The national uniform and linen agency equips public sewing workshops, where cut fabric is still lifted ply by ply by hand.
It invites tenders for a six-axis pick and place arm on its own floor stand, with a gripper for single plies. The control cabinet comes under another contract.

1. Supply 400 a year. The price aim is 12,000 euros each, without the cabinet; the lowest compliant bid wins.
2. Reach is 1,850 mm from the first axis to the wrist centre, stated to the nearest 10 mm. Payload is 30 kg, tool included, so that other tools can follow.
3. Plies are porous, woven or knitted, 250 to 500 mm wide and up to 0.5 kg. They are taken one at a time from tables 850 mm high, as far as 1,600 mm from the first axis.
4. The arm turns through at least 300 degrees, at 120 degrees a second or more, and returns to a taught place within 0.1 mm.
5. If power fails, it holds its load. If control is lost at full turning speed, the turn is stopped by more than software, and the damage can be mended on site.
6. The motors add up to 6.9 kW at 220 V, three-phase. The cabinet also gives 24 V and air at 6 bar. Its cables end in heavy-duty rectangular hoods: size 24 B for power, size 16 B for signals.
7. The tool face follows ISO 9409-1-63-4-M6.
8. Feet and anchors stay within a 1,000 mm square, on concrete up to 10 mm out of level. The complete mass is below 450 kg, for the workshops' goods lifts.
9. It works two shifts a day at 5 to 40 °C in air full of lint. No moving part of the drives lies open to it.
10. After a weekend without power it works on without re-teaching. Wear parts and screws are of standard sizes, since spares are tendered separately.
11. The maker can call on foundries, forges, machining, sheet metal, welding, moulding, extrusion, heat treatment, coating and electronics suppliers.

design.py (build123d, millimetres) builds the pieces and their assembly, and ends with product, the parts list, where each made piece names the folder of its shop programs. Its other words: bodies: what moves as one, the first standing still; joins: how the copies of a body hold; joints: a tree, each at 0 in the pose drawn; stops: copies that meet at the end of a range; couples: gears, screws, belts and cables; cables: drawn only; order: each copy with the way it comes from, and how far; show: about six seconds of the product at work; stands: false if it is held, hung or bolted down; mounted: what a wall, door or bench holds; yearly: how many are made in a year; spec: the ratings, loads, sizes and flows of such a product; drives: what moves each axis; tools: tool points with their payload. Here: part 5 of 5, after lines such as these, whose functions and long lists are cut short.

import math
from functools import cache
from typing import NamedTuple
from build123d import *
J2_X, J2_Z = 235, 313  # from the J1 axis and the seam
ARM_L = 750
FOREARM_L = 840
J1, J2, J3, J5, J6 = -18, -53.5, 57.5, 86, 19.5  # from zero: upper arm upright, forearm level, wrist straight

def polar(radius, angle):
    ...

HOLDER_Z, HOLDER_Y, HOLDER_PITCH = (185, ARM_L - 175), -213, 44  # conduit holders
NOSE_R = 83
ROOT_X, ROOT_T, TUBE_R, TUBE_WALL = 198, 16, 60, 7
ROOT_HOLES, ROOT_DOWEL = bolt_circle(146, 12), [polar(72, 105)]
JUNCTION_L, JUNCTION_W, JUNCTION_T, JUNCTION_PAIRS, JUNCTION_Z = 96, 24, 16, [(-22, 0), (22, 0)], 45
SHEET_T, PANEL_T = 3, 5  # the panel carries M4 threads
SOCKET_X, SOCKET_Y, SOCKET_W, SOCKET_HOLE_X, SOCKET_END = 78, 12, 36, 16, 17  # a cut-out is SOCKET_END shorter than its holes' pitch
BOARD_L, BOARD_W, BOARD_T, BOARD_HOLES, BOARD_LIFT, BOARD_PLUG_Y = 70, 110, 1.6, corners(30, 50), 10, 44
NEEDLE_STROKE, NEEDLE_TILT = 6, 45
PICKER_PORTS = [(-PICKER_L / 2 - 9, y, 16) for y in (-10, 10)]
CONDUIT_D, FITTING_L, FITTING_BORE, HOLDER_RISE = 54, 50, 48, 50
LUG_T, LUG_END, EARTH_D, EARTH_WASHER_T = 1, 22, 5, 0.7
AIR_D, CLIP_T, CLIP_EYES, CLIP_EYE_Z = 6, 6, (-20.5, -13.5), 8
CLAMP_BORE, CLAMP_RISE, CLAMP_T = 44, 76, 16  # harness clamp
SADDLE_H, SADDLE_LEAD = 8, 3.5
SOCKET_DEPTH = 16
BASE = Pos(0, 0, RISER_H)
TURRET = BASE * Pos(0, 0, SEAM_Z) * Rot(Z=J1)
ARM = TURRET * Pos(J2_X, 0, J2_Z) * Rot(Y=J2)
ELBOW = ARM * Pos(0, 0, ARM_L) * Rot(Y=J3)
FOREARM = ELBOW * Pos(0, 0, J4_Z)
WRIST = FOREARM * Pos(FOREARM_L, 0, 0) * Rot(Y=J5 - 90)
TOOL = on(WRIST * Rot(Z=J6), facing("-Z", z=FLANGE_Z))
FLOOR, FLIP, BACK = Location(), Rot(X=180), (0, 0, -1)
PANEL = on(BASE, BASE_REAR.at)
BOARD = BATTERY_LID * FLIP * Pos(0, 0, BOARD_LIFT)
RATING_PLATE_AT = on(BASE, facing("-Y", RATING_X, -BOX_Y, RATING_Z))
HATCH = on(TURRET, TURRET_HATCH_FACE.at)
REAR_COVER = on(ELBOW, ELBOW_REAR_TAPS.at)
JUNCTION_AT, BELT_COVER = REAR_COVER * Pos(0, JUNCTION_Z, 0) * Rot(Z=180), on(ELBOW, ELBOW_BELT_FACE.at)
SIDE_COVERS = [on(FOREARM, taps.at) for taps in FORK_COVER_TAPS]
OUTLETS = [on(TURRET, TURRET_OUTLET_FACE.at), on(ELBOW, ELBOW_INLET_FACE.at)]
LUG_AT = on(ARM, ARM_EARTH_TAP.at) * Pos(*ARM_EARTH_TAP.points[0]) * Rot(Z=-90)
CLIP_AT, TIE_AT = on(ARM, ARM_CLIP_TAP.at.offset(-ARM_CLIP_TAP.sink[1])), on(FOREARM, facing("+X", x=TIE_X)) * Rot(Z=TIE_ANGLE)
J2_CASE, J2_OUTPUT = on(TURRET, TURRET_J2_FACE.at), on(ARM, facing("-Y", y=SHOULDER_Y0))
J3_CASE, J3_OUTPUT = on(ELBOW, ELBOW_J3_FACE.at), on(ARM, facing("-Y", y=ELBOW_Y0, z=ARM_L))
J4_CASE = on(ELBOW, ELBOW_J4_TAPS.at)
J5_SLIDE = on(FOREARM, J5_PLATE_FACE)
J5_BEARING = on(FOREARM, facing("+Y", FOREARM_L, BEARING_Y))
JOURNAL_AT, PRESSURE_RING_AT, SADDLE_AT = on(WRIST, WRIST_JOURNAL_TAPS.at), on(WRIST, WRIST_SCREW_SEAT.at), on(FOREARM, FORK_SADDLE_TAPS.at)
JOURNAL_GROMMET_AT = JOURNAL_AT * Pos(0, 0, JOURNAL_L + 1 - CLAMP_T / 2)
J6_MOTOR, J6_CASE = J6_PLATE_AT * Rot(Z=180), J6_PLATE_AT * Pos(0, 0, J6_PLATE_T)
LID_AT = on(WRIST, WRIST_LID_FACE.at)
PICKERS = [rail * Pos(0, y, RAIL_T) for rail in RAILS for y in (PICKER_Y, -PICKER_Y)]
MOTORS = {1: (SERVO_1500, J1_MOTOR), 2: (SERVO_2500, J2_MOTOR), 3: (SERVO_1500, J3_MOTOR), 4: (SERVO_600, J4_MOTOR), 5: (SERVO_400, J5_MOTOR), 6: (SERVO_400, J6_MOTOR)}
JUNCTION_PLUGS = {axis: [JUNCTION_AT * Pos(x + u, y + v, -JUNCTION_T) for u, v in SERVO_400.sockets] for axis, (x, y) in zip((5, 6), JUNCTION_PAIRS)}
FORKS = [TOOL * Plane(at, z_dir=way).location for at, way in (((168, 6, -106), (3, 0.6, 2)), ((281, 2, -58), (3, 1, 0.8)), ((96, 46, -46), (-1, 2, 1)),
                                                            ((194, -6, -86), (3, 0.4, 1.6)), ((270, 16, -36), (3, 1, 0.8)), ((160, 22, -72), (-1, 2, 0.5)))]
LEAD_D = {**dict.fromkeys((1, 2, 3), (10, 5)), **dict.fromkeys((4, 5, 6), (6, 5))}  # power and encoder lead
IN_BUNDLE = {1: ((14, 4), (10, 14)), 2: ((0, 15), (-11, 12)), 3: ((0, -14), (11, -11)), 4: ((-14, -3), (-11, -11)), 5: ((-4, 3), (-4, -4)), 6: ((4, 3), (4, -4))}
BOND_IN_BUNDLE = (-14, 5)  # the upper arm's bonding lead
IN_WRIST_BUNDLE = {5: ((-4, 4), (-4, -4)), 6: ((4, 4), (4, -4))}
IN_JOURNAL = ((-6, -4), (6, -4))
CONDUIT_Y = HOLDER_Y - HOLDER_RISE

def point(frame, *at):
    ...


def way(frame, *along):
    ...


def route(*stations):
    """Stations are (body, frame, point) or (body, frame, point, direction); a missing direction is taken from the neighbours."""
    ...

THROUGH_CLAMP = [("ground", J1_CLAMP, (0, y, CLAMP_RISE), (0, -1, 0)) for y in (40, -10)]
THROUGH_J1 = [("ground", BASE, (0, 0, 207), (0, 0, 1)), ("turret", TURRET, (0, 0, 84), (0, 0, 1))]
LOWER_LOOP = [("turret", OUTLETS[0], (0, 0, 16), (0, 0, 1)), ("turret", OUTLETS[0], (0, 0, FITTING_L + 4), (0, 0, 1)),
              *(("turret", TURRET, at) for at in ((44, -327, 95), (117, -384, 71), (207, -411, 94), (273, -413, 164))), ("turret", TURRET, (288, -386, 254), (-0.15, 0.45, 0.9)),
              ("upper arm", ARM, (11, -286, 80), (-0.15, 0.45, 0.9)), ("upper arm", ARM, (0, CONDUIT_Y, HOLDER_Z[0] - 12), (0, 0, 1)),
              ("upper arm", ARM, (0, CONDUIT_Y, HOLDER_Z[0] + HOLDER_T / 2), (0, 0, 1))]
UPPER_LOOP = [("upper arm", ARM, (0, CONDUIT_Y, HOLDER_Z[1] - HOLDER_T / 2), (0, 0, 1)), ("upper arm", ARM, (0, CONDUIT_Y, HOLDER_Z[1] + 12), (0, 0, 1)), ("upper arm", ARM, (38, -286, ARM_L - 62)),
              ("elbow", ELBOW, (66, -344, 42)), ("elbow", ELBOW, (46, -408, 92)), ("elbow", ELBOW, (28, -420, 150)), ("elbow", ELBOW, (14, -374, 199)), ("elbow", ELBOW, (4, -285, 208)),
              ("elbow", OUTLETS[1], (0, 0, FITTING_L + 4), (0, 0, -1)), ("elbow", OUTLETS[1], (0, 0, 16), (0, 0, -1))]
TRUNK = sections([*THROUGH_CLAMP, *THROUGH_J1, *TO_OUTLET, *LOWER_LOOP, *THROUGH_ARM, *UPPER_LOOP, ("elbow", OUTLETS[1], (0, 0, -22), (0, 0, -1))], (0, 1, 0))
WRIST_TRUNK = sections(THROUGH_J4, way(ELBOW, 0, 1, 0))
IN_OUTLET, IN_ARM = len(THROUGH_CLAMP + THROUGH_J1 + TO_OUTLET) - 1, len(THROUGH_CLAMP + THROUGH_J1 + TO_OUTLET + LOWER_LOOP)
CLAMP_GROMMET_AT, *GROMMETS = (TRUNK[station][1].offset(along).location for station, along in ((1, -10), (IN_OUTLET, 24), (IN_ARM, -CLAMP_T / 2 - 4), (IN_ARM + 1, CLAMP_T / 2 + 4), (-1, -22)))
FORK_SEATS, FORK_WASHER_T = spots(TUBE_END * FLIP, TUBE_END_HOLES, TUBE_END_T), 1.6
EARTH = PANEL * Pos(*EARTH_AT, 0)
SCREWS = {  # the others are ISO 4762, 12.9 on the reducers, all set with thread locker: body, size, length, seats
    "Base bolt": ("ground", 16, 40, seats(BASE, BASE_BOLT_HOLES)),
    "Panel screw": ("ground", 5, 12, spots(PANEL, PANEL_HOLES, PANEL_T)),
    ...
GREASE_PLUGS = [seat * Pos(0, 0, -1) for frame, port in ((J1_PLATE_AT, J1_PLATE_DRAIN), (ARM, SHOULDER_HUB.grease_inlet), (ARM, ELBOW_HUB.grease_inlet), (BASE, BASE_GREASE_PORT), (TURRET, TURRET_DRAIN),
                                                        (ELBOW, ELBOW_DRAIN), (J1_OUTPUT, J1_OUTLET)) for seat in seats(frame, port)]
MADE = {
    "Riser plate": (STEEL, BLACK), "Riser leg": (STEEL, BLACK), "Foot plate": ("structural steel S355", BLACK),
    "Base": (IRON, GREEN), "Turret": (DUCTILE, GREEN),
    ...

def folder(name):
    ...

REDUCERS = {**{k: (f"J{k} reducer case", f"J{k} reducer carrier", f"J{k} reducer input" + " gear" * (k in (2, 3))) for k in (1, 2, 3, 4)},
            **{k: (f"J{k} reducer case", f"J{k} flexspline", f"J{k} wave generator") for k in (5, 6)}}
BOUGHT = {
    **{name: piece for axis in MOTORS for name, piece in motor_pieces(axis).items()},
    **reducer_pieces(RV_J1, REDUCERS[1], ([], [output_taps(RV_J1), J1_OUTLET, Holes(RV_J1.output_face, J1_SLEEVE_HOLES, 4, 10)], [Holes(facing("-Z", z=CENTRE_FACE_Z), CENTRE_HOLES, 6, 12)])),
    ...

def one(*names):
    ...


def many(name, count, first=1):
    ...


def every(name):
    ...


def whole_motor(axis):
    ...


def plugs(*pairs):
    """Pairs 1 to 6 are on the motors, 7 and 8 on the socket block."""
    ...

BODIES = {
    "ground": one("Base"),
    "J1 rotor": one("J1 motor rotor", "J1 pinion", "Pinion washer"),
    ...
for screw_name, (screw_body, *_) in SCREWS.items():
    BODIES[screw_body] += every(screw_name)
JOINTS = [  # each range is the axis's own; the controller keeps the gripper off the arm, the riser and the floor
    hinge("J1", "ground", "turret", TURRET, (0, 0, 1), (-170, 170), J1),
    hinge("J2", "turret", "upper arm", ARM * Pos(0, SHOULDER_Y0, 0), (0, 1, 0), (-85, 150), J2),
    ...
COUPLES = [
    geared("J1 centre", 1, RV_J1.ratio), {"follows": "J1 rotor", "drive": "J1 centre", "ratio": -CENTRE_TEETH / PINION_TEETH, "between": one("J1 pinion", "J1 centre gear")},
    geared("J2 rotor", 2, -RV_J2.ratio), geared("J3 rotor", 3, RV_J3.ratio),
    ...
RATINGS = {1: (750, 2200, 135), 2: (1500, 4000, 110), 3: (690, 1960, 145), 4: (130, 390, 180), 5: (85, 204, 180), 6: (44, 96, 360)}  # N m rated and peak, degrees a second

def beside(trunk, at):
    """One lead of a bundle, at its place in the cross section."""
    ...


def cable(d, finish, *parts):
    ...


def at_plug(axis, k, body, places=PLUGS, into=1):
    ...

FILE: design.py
# Supply, all from the cabinet through the two base sockets; the cabinet holds the breaker and the drives' overload trips, and its stop button's safety relay cuts them.
# Each drive's current is limited to its reducer's peak torque; all leads are robot cable for 360 degrees of twist a metre, and those of J5 and J6 are parted at the socket block:
#   J1, J3 motors: 220 V three-phase from their drives, 6.7 A rated, limited to 20 and 19 A; J2: 11 A, limited to 30 A; 4 x 2.5 mm2 ETFE cores, 10 mm
#   J4 motor: 220 V, 2.7 A, 8.2 A peak; J5, J6: 2.8 A, limited to 6.7 and 4.4 A; 4 x 0.75 mm2 ETFE cores, 6 mm; the fourth core of each lead earths the motor and its link
#   brakes: 24 V from each drive's brake output, 0.9 A on J1 to J3, 0.4 A on J4 to J6, on a pair in the motor's power lead
#   encoders: 5 V 0.2 A and RS-485 from each drive, 3.6 V from the fused battery board, and the motor's PTC to its drive's trip input, in a shielded lead of 5 mm
#   earth: 6 mm2 from the power socket to the stud on the panel, and 6 mm2 on from there with the harness to a lug in the upper arm, which has no motor of its own
#   air: two 6 mm tubes at 6 bar from the cabinet's 5/2 valve
COIL_START, COIL_STEP, COIL_STEPS, COIL_R, COIL_Y = 210, 45, 10, (45, 34), (79, 96)  # a turn and a quarter under the far side cover, which winds and unwinds with J5


def coil(side):
    """One of J6's two leads, from the saddle's end of the coil inward."""
    for k in range(COIL_STEPS + 1):
        radius, y = (first + (last - first) * k / COIL_STEPS for first, last in (COIL_R, COIL_Y))
        (x, z), (dx, dz) = polar(radius + side * SADDLE_LEAD, COIL_START + k * COIL_STEP), polar(1, COIL_START + k * COIL_STEP + 92)
        yield "forearm" if k < COIL_STEPS else "wrist", FOREARM, (FOREARM_L + x, y, z), (dx, 0.05, dz)


def last_stretch(axis, k):
    """From the bundle to a motor's power plug (k = 0) or encoder plug (k = 1)."""
    s = 2 * k - 1
    if axis == 1:
        return [("ground", BASE, (-12, 24 + 10 * s, 84), (0, 0, -1)), ("ground", BASE, (55, 20 * s, 19), (1, 0, 0)), at_plug(1, k, "ground")]
    if axis == 2:
        return [("turret", TURRET, (40, 14 + 8 * s, 170)), ("turret", TURRET, (140, 40, 232 + 10 * s)), ("turret", TURRET, (152, 128, J2_Z + 20 * s - 10), (0, 1, 0.2)), at_plug(2, k, "turret")]
    if axis == 3:
        return [("elbow", ELBOW, (18 * s, 5, 208), (0, 1, 0)), ("elbow", ELBOW, (20 * s, 51, 160), (0, 0, -1)), ("elbow", ELBOW, (20 * s, 51, 112), (0, 0, -1)), at_plug(3, k, "elbow")]
    if axis == 4:
        return [("elbow", ELBOW, (-28, 11 * s - 14, 194)), ("elbow", ELBOW, (-58, 11 * s, 162), (0, 0, -1)), at_plug(4, k, "elbow")]
    if axis == 5:
        return [("forearm", FOREARM, (630, 40, 11 * s)), at_plug(5, k, "forearm")]
    held = [("forearm", SADDLE_AT, (x, -SADDLE_LEAD * s, SADDLE_H / 2), (1, 0, 0)) for x in (-30, 6)]
    gripped = [("wrist", JOURNAL_GROMMET_AT, (*IN_JOURNAL[k], z), BACK) for z in (CLAMP_T / 2 + 2, -CLAMP_T / 2)]
    return [("forearm", FOREARM, (626, 38, 3.5 * s)), ("forearm", FOREARM, (668, 70, 3.5 * s)), *held, ("forearm", FOREARM, (772, 78, 3.5 * s - 2), (1, 0, -0.15)), *coil(-s),
            ("wrist", WRIST, (25 + 3 * s, 97 - 4 * s, -6), (-0.3, -0.1, 1)), *gripped, ("wrist", WRIST, (9 * s, 34.2, 26), (0, 0, 1)), ("wrist", WRIST, (9.5 * s, 34.2, 35), (0, 0, 1)), at_plug(6, k, "wrist")]


def joined(stations, *more):
    """Leads a cable on from its last station."""
    body, place, _ = stations[-1]
    return stations + route((body, FLOOR, tuple(place)), *more)[1:]


def motor_leads(axis, k):
    side = 2 * k - 1
    start = route(("ground", PANEL, (side * SOCKET_X, SOCKET_Y + (17, 12)[k] * (axis - 3.5), PANEL_T - SOCKET_DEPTH), BACK), ("ground", PANEL, (side * SOCKET_X, 12 * axis - 62, -96), (-0.3 * side, -0.2, -1)))
    shared = start + beside(TRUNK[:{1: len(THROUGH_CLAMP), 2: len(THROUGH_CLAMP + THROUGH_J1)}.get(axis)], IN_BUNDLE[axis][k])
    if axis < 5:
        ways = [joined(shared, *last_stretch(axis, k))]
    else:
        socket = JUNCTION_PLUGS[axis][k]
        to_block = joined(shared, ("elbow", socket, (0, 62, -34), (0, 0, 1)), ("elbow", socket, (0, JUNCTION_W / 2, JUNCTION_T / 2), (0, -1, 0)))
        from_block = route(at_plug(axis, k, "elbow", JUNCTION_PLUGS, -1), ("elbow", socket, (0, 38, -34), (0, 0.1, -1)))
        ways = [to_block, joined(from_block + beside(WRIST_TRUNK, IN_WRIST_BUNDLE[axis][k]), *last_stretch(axis, k))]
    return [cable(LEAD_D[axis][k], "green rubber" if k else "orange rubber", stations) for stations in ways]


IN_FORK = (12, 20)  # a tube lies straight from its end to the fitting's mouth


def fork_in(k):
    return [("tool", FORKS[k], (0, 0, -z), (0, 0, 1)) for z in reversed(IN_FORK)]


def fork_out(k, side):
    return [("tool", FORKS[k], (6.5 * side, 0, z), (0, 0, 1)) for z in IN_FORK]


def bow(points):
    return [("tool", TOOL, at) for at in points]


# The air tubes are held at two places only: by the clip on the upper arm and by the tie on the forearm. Each of the three free spans has its own reserve: a bight on the floor for J1 and J2,
# and sprung spiral turns behind the upper arm for J3 and J4 and behind the fork for J5 and J6
AIR_RISE = [[(-420, -440, 3), (-400, -500, 375), (-370, -610, 535), (-350, -675, 725), (-325, -615, 830), (-270, -460, 870), (-215, -300, 900)],  # from the floor to the upper arm
            [(-480, -60, 3), (-430, -75, 440), (-300, -115, 600), (-205, -205, 840)]]
AIR_BIGHT = [[(-540, -440, 3), (-560, 0, 3), (-540, 330, 3), (-470, 400, 3), (-410, 330, 3), (-420, -280, 3)],
             [(-560, -440, 3), (-590, 0, 3), (-570, 470, 3), (-500, 560, 3), (-440, 480, 10), (-500, 120, 10)]]
# On the gripper each line loops back from its first fork to the inner rail's, and bows out to each of the four heads
AIR_LOOPS = [[(231, -15, -83), (208, -53, -73), (127, -18, -88)], [(251, -21, -73), (247, -52, -61), (215, -60, -62)]]
AIR_BOWS = [[[(93, 92, -7), (148, 100, 34)], [(76, 79, -14), (93, 47, 29), (181, -85, 54)], [(329, 116, -39), (355, 118, 10)], [(334, -7, -41), (353, -83, 15)]],
            [[(134, 97, -27), (154, 116, 22)], [(110, 50, -37), (98, -20, -24)], [(316, 137, -24), (338, 148, 8)], [(327, 4, -24), (329, -69, 4)]]]
SPIRAL_R, SPIRAL_PITCH = 30, 26
ARM_SPIRAL, FORK_SPIRAL = ARM * Plane((-76, -166, 480), x_dir=(0, -1, 0), z_dir=(0, 0, 1)).location, FOREARM * Plane((670, 156, 5), x_dir=(0, 0, 1), z_dir=(1, 0, 0)).location


def spiral(body, frame, quarters, line):
    """Left-hand turns about a frame's z, from its x axis on; the two lines lie half a pitch apart."""
    for k in range(quarters + 1):
        yield body, frame, (*polar(SPIRAL_R, -90 * k), SPIRAL_PITCH * (k / 4 + line / 2)), (*polar(2 * math.pi * SPIRAL_R, -90 * k - 90), SPIRAL_PITCH)


def air_line(line):
    """Up the outside of the arm to the first fork, on to a fork for each rail, and from there to its two heads."""
    first, gap = 3 * line, 7 * line
    to_clip = [*(("ground", FLOOR, at) for at in AIR_BIGHT[line] + AIR_RISE[line]), ("upper arm", ARM, (-110, -200 + gap, 350 - gap)),
               *(("upper arm", CLIP_AT, (CLIP_EYES[line], y, CLIP_EYE_Z), (0, -1, 0)) for y in (8, -8))]
    to_tie = [*spiral("upper arm", ARM_SPIRAL, 12, line), ("upper arm", ARM, (-120, -205 + gap, 640 + gap)), ("upper arm", ARM, (-126, -236 + gap, 760)),
              ("elbow", ELBOW, (-122, -142 + gap, 238)), ("elbow", ELBOW, (20, -112, 264 + gap)), ("elbow", ELBOW, (140, -90, 268 + gap)),
              *(("forearm", TIE_AT, (-r - AIR_D / 2, 3.1 * (2 * line - 1), z), (0, 0, 1)) for r, z in ((NOSE_R + 2, -52), (TUBE_R, -5), (TUBE_R, 5)))]
    to_fork = [("forearm", FOREARM, (430, -30 + gap, 66)), ("forearm", FOREARM, (600, gap, 80 + gap)), ("forearm", FOREARM, (652 + 2 * gap, 80, 76 + gap)), *spiral("forearm", FORK_SPIRAL, 15, line),
               ("forearm", FOREARM, (782 + 2 * gap, 114, 82)), ("forearm", FOREARM, (834 + gap, 46 + gap, 114), (1, -0.7, 0)), ("forearm", FOREARM, (906 + gap, 28 + gap, 98)), *fork_in(first)]
    main = route(*to_clip, *to_tie, *to_fork)
    tubes = [main, route(*fork_out(first, 1), *fork_in(first + 1)), route(*fork_out(first, -1), *bow(AIR_LOOPS[line]), *fork_in(first + 2))]
    for fork, rail in ((first + 2, 0), (first + 1, 1)):
        for side, head in ((1, 2 * rail), (-1, 2 * rail + 1)):
            x, y, z = PICKER_PORTS[line]
            in_port = [("tool", PICKERS[head], (x + depth, y, z), (1, 0, 0)) for depth in (0, 4)]
            tubes.append(route(*fork_out(fork, side), *bow(AIR_BOWS[line][head]), *in_port))
    return [cable(AIR_D, "white plastic", tube_way) for tube_way in tubes]


BATTERY_LEAD = route(("ground", BOARD, (0, BOARD_PLUG_Y, BOARD_T + 6), (0, 0, 1)), *(("ground", PANEL, at) for at in ((-8, -14, -48), (-14, 44, -50), (10, 72, -50), (32, 44, -50), (36, -40, -50), (62, -62, -46))),
                     ("ground", PANEL, (SOCKET_X + 10, -24, PANEL_T - SOCKET_DEPTH), (0, 0, 1)))  # its loop lets the lid come 150 clear of the panel
BONDING_LEAD = joined(route(("ground", EARTH, (0, 0, -6), BACK), ("ground", EARTH, (0, 4, -96), (0, 0.1, -1))) + beside(TRUNK[:IN_ARM + 1], BOND_IN_BUNDLE),
                      ("upper arm", ARM, (-34, CONDUIT_Y, 400)), ("upper arm", ARM, (-52, -250, HOLDER_Z[1])), ("upper arm", LUG_AT, (LUG_END - 8, 0, EARTH_D / 2 + LUG_T + 0.2), (-1, 0, 0)))

CABLES = [
    *(lead for axis in MOTORS for k in (0, 1) for lead in motor_leads(axis, k)),
    cable(4, "red rubber", BATTERY_LEAD), cable(EARTH_D, "yellow rubber", BONDING_LEAD),
    cable(EARTH_D, "yellow rubber", route(("ground", EARTH, (0, 0, -6), BACK), ("ground", PANEL, (-SOCKET_X / 2, -66, -46)), ("ground", PANEL, (-SOCKET_X - 10, -38, PANEL_T - SOCKET_DEPTH), (0, 0, 1)))),
    cable(CONDUIT_D, "black plastic", route(*LOWER_LOOP)), cable(CONDUIT_D, "black plastic", route(*UPPER_LOOP)),
    *air_line(0), *air_line(1),
]


# ---------------------------------------------------------------- order of assembly
def put(copies, frame=FLOOR, travel=100, along=(0, 0, 1)):
    return {"put": copies, "from": way(frame, *along), "travel": travel}


def steer(copies, frame, *moves):
    return {"put": copies, "path": [way(frame, *move) for move in moves]}


def fasten(name, travel=40, part=slice(None)):
    _, _, length, places = SCREWS[name]
    return put(every(name)[part], places[part][0], length + travel)


def group(name, *steps):
    return {"group": name, "steps": [{"put": steps[0]}, *steps[1:]]}


ORDER = [
    {"put": many("Foot plate", 4)}, put(many("Riser leg", 4)), put(one("Riser plate")), put(many("Levelling bolt", 4)),
    put(many("Anchor stud", 4)), put(many("Anchor washer", 4)), put(many("Anchor nut", 4)), put(one("Base dowel", "Diamond pin")),

    group("J1 sleeve", one("J1 cable sleeve"), put(one("J1 sleeve O-ring"), FLIP, 160)),
    group("J1 reducer", one(*REDUCERS[1]), put(one("J1 case O-ring"), FLIP), put(one("J1 centre gear"), FLIP), fasten("J1 gear screw"), put(["@J1 sleeve"], travel=170), fasten("J1 sleeve screw"),
          put(one("Turret dowel")), put(["Grease plug-7"])),
    group("J1 plate", one("J1 motor plate"), put(one("J1 lip seal")), put(one("J1 plate O-ring")), put(one("J1 plate dowel")), put(one("J1 motor O-ring"), FLIP), put(one("Grease plug"), FLIP),
          put(one("Harness clamp"), FLIP), fasten("Harness clamp screw", 120), put(one("Clamp grommet"), CLAMP_GROMMET_AT, along=BACK)),
    group("J1 motor", whole_motor(1), put(one("J1 pinion")), put(one("Pinion washer")), fasten("J1 pinion screw")),
    group("panel", one("Connector panel"), put(one("Base socket", "Encoder socket"), PANEL), fasten("Socket screw"), fasten("Earth screw"), put(one("Earth nut"), PANEL)),
    group("battery", one("Battery lid"), put(many("Board standoff", 4), BOARD), put(one("Battery board"), BOARD), fasten("Board screw")),
    group("base", one("Base"), put(["@J1 reducer"], travel=150), fasten("J1 case screw"), put(["@J1 plate"], FLIP, 280), fasten("J1 plate screw", 230), put(["@J1 motor"], FLIP, 300),
          fasten("J1 motor screw", 230), put(plugs(1), FLIP), put(one("Stop pin"), travel=150), put(one("Stop screw"), PANEL), put(one("Stop buffer")), put(["Grease plug-4"], GREASE_PLUGS[3]),
          put(["@panel"], PANEL), fasten("Panel screw"), put(["@battery"], PANEL), fasten("Battery lid screw"), put(one("Rating plate"), RATING_PLATE_AT, 30)),
    put(["@base"]), fasten("Base bolt", 350),

    group("J2 plate", one("J2 motor plate"), put(one("Input lip seal", "J2 motor O-ring"), J2_CASE, along=BACK), put(one("J2 plate O-ring"), J2_CASE, along=BACK), put(one("Plate pin"), J2_CASE, along=BACK)),
    group("turret", one("Turret"), put(one("Conduit fitting"), OUTLETS[0]), steer(one("Fitting nut"), TURRET, (0, 30, 0), (0, 20, 10), (-20, 110, 0), (0, 0, 240)), put(["Grease plug-5"], FLIP)),
    group("J2 reducer", one(*REDUCERS[2][:2]), put(one("J2 case O-ring"), J2_CASE, along=BACK)),
    group("J2 motor", whole_motor(2), put(one("J2 reducer input gear"), J2_CASE), put(one("Seal washer"), J2_CASE), fasten("J2 input screw")),
    put(["@turret"]), fasten("J1 output screw", 220),
    put(["@J2 plate"], J2_CASE, 140), fasten("J2 plate screw", 250), put(["@J2 reducer"], J2_CASE, 140), fasten("J2 case screw", 80),
    put(["@J2 motor"], J2_CASE, 320, BACK), fasten("J2 motor screw", 250), put(plugs(2), J2_CASE, along=BACK), put(one("Arm dowel"), J2_CASE), put(one("J2 output shim"), J2_CASE),

    group("upper arm", one("Upper arm"), *(steer([holder], ARM, (0, -9, 0), (0, 0, ARM_L - 60 - z), (0, -140, 0)) for holder, z in zip(many("Conduit holder", 2), HOLDER_Z)),
          fasten("Holder screw", 90), put(one("Tube clip"), CLIP_AT), fasten("Tube clip screw"),
          put(one("J2 output O-ring", "J3 output O-ring"), J2_CASE, along=BACK), put(many("Grease plug", 2, 2), J2_CASE, 130)),
    put(["@upper arm"], J2_CASE, 120), put(many("J2 output washer", 6), J2_CASE, 130), fasten("J2 output screw", 110),

    group("J3 plate", one("J3 motor plate"), put(["Input lip seal-2", "J3 motor O-ring-1"], J3_CASE, along=BACK), put(one("J3 plate O-ring"), J3_CASE, along=BACK), put(["Plate pin-2"], J3_CASE, along=BACK)),
    group("J3 reducer", one(*REDUCERS[3][:2]), put(one("J3 case O-ring"), J3_CASE, along=BACK)),
    group("J3 motor", whole_motor(3), put(one("J3 reducer input gear"), J3_CASE), put(["Seal washer-2"], J3_CASE), fasten("J3 input screw")),
    group("J4 reducer", one(*REDUCERS[4]), put(one("J4 input pulley"), J4_CASE, along=BACK), fasten("J4 input screw"), put(many("J4 standoff", 4), J4_CASE, along=BACK)),
    group("J4 motor", whole_motor(4), put(one("J4 motor plate"), J4_CASE), fasten("J4 motor screw", 140), put(one("J4 motor pulley"), J4_CASE), put(one("J4 pulley washer"), J4_CASE), fasten("J4 pulley screw")),
    group("elbow", one("Elbow housing"), put(["Conduit fitting-2"], OUTLETS[1]), steer(["Fitting nut-2"], ELBOW, (0, 100, 0), (-180, 0, 0)),
          put(["@J3 plate"], J3_CASE), fasten("J3 plate screw", 220), put(["@J3 reducer"], J3_CASE), fasten("J3 case screw", 60), put(["Grease plug-6"], REAR_COVER),
          put(["@J3 motor"], J3_CASE, 300, BACK), fasten("J3 motor screw", 220), put(plugs(3), J3_CASE, along=BACK), put(["Arm dowel-2"], J3_CASE),
          put(["@J4 reducer"], J4_CASE, 130), fasten("J4 case screw"), steer(one("J4 belt"), ELBOW, (-30, 0, 0), (0, 0, 30), (-200, 0, 0)),
          steer(["@J4 motor"], ELBOW, (-33, 0, 0), (0, 0, 41), (-220, 0, 0)), put(one("J4 jack screw"), ELBOW, 80),  # the belt is led on, and its tension measured, through the side window
          put(many("Slot washer", 4), J4_CASE, 200, BACK), fasten("J4 plate screw", 190),
          steer(plugs(4), ELBOW, (-10, 0, 0), (0, 0, 40), (-70, 0, 0)),
          put(one("J4 output flange"), J4_CASE), fasten("J4 output screw"), put(one("J4 cable sleeve"), J4_CASE, 130), fasten("J4 sleeve screw"), put(one("Forearm dowel"), J4_CASE)),
    put(["@elbow"], J3_CASE, 100, BACK), put(many("J3 output washer", 6), J3_CASE, 130), fasten("J3 output screw", 120),

    group("J5 motor", whole_motor(5), put(one("J5 motor plate"), J5_SLIDE), fasten("J5 motor screw", 130), put(one("J5 pulley"), J5_SLIDE)),
    group("J5 shaft", one("J5 wave generator"), put(one("J5 cover bearing outer ring", "J5 cover bearing inner ring"), J5_SLIDE), put(one("J5 pilot bearing outer ring", "J5 pilot bearing inner ring"), J5_BEARING)),
    group("J5 cover", one("J5 input cover"), put(one("J5 lip seal"), J5_BEARING)),
    group("J5 reducer", one(*REDUCERS[5][:2]), put(one("Wrist dowel"), J5_BEARING),  # the dowel is pressed against an anvil in the empty flexspline
          put(["@J5 shaft"], J5_SLIDE), put(one("J5 cover O-ring"), J5_SLIDE), put(["@J5 cover"], J5_SLIDE), fasten("J5 cover screw"), put(one("J5 input pulley"), J5_SLIDE)),
    group("J5 journal", one("J5 journal"), put(one("J5 bearing outer ring", "J5 bearing inner ring"), J5_BEARING, along=BACK)),
    group("J6 plate", one("J6 motor plate"), put(one("J6 case O-ring"), J6_CASE), put(one("J6 motor O-ring"), J6_CASE, along=BACK)),
    group("wrist", one("Wrist fork"), put(one("Wrist body"), J4_CASE, 200), put(["@J5 reducer"], J5_SLIDE), fasten("J5 case screw"), put(one("J5 pressure ring"), J5_BEARING, 140), fasten("J5 output screw", 130),
          put(["@J5 journal"], J5_BEARING), fasten("Journal screw"), put(["@J5 motor"], J5_SLIDE, 160), put(one("J5 belt"), J5_SLIDE), put(many("J5 pulley washer", 2), J5_SLIDE), fasten("J5 pulley screw"), fasten("J5 input screw"),
          put(many("Slot washer", 4, 5), J5_SLIDE), fasten("J5 plate screw"), put(plugs(5), J5_BEARING), put(one("Cable saddle"), J5_BEARING), fasten("Saddle screw"),
          put(["@J6 plate"], J6_CASE), fasten("J6 plate screw"), put(whole_motor(6), LID_AT, 200), fasten("J6 motor screw", 160), put(plugs(6), LID_AT), put(one("Journal grommet"), J5_BEARING),
          put(one("J6 wave generator"), J6_CASE), fasten("J6 input screw"), put(one(*REDUCERS[6][:2]), J6_CASE), put(one("Nose ring"), J6_CASE), fasten("J6 case screw"), put(one("Tool flange"), TOOL), fasten("J6 output screw")),
    group("forearm", one("Forearm"), put(["Forearm dowel-2"], J4_CASE), put(["@wrist"], J4_CASE), put(many("Fork washer", len(FORK_SEATS)), J4_CASE, 400, BACK), fasten("Fork screw", 390)),
    put(["@forearm"], J4_CASE), *(steer([screw], J4_CASE, (0, 0, 40), (x, y, 0)) for screw, (x, y) in zip(every("Forearm screw"), ROOT_HOLES)),

    put(one("Fitting grommet"), OUTLETS[0]), put(["Upper grommet-2"], OUTLETS[1]),  # once the harness is pulled in, from the base to the elbow
    steer(["Fitting grommet-2"], ARM, (0, 0, -50), (0, -10, -50), (0, -120, 0)), steer(one("Upper grommet"), ARM, (0, 0, 50), (0, -10, 50), (0, -120, 0)),
    put(one("Earth lug"), LUG_AT, 130), put(one("Earth washer"), LUG_AT, 130), fasten("Arm earth screw", 120),
    group("rear cover", one("Elbow rear cover"), put(one("Socket block"), REAR_COVER, along=BACK), fasten("Socket block screw"), put(plugs(7, 8), REAR_COVER, along=BACK)),
    put(one("Turret hatch"), HATCH, 40), fasten("Hatch screw"), put(one("Shoulder cap"), J2_CASE, along=BACK), fasten("Shoulder cap screw", 80),
    put(one("Elbow cap"), J3_CASE, along=BACK), fasten("Elbow cap screw", 60), put(["@rear cover"], REAR_COVER), fasten("Rear cover screw"), put(one("Belt cover"), BELT_COVER), fasten("Belt cover screw"),
    put(one("Side cover"), SIDE_COVERS[0]), fasten("Side cover screw", part=slice(5)), put(["Side cover-2"], SIDE_COVERS[1]), fasten("Side cover screw", part=slice(5, 10)),
    put(one("Wrist lid"), LID_AT), fasten("Lid screw"),

    group("gripper", one("Tool beam"), put(many("Tool rail", 2), TOOL), fasten("Rail screw"),
          *(put([f"Needle head-{k + 1}", *many("Needle row", 2, 2 * k + 1)], TOOL) for k in range(4)), fasten("Needle head screw")),
    put(one("Tool spigot", "Tool dowel"), TOOL), put(["@gripper"], TOOL), fasten("Tool screw"), put(many("Air fork", 6)), {"put": one("Cable tie"), "in_place": "tied"},
]

JOINS = [
    *([leg, other, "weld"] for k, leg in enumerate(many("Riser leg", 4)) for other in (f"Foot plate-{k + 1}", "Riser plate-1")),  # MIG fillets
    # pins are m6 in reamed H7 holes with a floor, and lip seals 0.3 over their seats; all but the clocking pins are drawn at their nominal size
    *([pin, "Riser plate-1", "press"] for pin in one("Base dowel", "Diamond pin")), ["Turret dowel-1", "J1 reducer carrier-1", "press"], ["Rating plate-1", "Base-1", "glue"],
    ["Arm dowel-1", "J2 reducer carrier-1", "press"], ["Arm dowel-2", "J3 reducer carrier-1", "press"], ["Forearm dowel-1", "J4 output flange-1", "press"], ["Tool dowel-1", "Tool flange-1", "press"],
    ["J1 plate dowel-1", "J1 motor plate-1", "press"], ["Plate pin-1", "J2 motor plate-1", "press"], ["Plate pin-2", "J3 motor plate-1", "press"], ["Forearm dowel-2", "Forearm-1", "press"], ["Wrist dowel-1", "J5 flexspline-1", "press"],
    ["J1 lip seal-1", "J1 motor plate-1", "press"], ["Input lip seal-1", "J2 motor plate-1", "press"], ["Input lip seal-2", "J3 motor plate-1", "press"],
    ["J5 bearing inner ring-1", "J5 journal-1", "press"], ["Stop buffer-1", "Stop pin-1", "press"], ["J5 lip seal-1", "J5 input cover-1", "press"],
    *([f"J5 {bearing} bearing inner ring-1", "J5 wave generator-1", "press"] for bearing in ("cover", "pilot")),  # on k5 journals that are drawn at their nominal size
    ["Clamp grommet-1", "Harness clamp-1", "press"], ["Journal grommet-1", "J5 journal-1", "press"], ["Cable tie-1", "Forearm-1", "tie"],
    ["Fitting grommet-1", "Conduit fitting-1", "press"], ["Fitting grommet-2", "Conduit holder-1", "press"], ["Upper grommet-1", "Conduit holder-2", "press"], ["Upper grommet-2", "Conduit fitting-2", "press"],
    *([plug, f"J{axis} motor encoder-1", "press"] for axis in MOTORS for plug in plugs(axis)), *([plug, "Socket block-1", "press"] for plug in plugs(7, 8)),  # a locking ring holds each plug in its socket
]


def move(seconds, needles=None, **angles):
    now = {"J1": J1, "J2": J2, "J3": J3, "J4": 0, "J5": J5, "J6": J6}
    needle_moves = {} if needles is None else {f"needles {k}": needles for k in range(1, 9)}
    return {"move": {name: angle - now[name] for name, angle in angles.items()} | needle_moves, "seconds": seconds}


SHOW = [
    move(1.2, J1=20, J2=0, J3=40, J5=50, J6=0), move(0.7, J2=15, J3=42, J5=33), move(0.3, NEEDLE_STROKE), move(0.6, J2=0, J3=20, J5=70),
    move(1.4, J1=-100, J4=60, J6=90), move(0.9, J1=-155, J2=15, J3=42, J4=0, J5=33, J6=0), move(0.3, 0), move(1.4, J1=J1, J2=J2, J3=J3, J5=J5, J6=J6),
]

product = {
    "name": "Six-axis pick and place arm, 1850 mm, 30 kg",
    "yearly": 400,
    "pieces": {name: {"folder": folder(name), "material": material, "finish": finish} for name, (material, finish) in MADE.items()} | BOUGHT,
    "bodies": BODIES,
    "joins": JOINS,
    "joints": JOINTS,
    "couples": COUPLES,
    "drives": [*({"joint": f"J{axis}", "by": one(f"J{axis} motor stator", f"J{axis} motor rotor"), "rated": rated, "peak": peak, "speed": speed, "brake": True} for axis, (rated, peak, speed) in RATINGS.items()),
               *({"joint": f"needles {k + 1}", "by": [f"Needle head-{k // 2 + 1}", f"Needle row-{k + 1}"], "rated": 60, "peak": 68, "speed": 60} for k in range(8))],  # 12 mm pistons at 6 bar; one valve works all eight rows together
    "stops": [{"joint": f"needles {k + 1}", "at": end, "between": [f"Needle row-{k + 1}", f"Needle head-{k // 2 + 1}"]} for k in range(8) for end in (0, NEEDLE_STROKE)],
    "tools": [{"on": "Tool flange-1", "at": point(TOOL), "payload_kg": 30}],
    "cables": CABLES,
    "order": ORDER,
    "show": SHOW,
    "stands": False,
    "mounted": many("Foot plate", 4) + many("Anchor stud", 4),
    "spec": {"grams": 298000 + 68000 + 7000, "volts": 220, "watts": 6900, "mates": [["Tool flange-1", "PCD 63"]]},
}
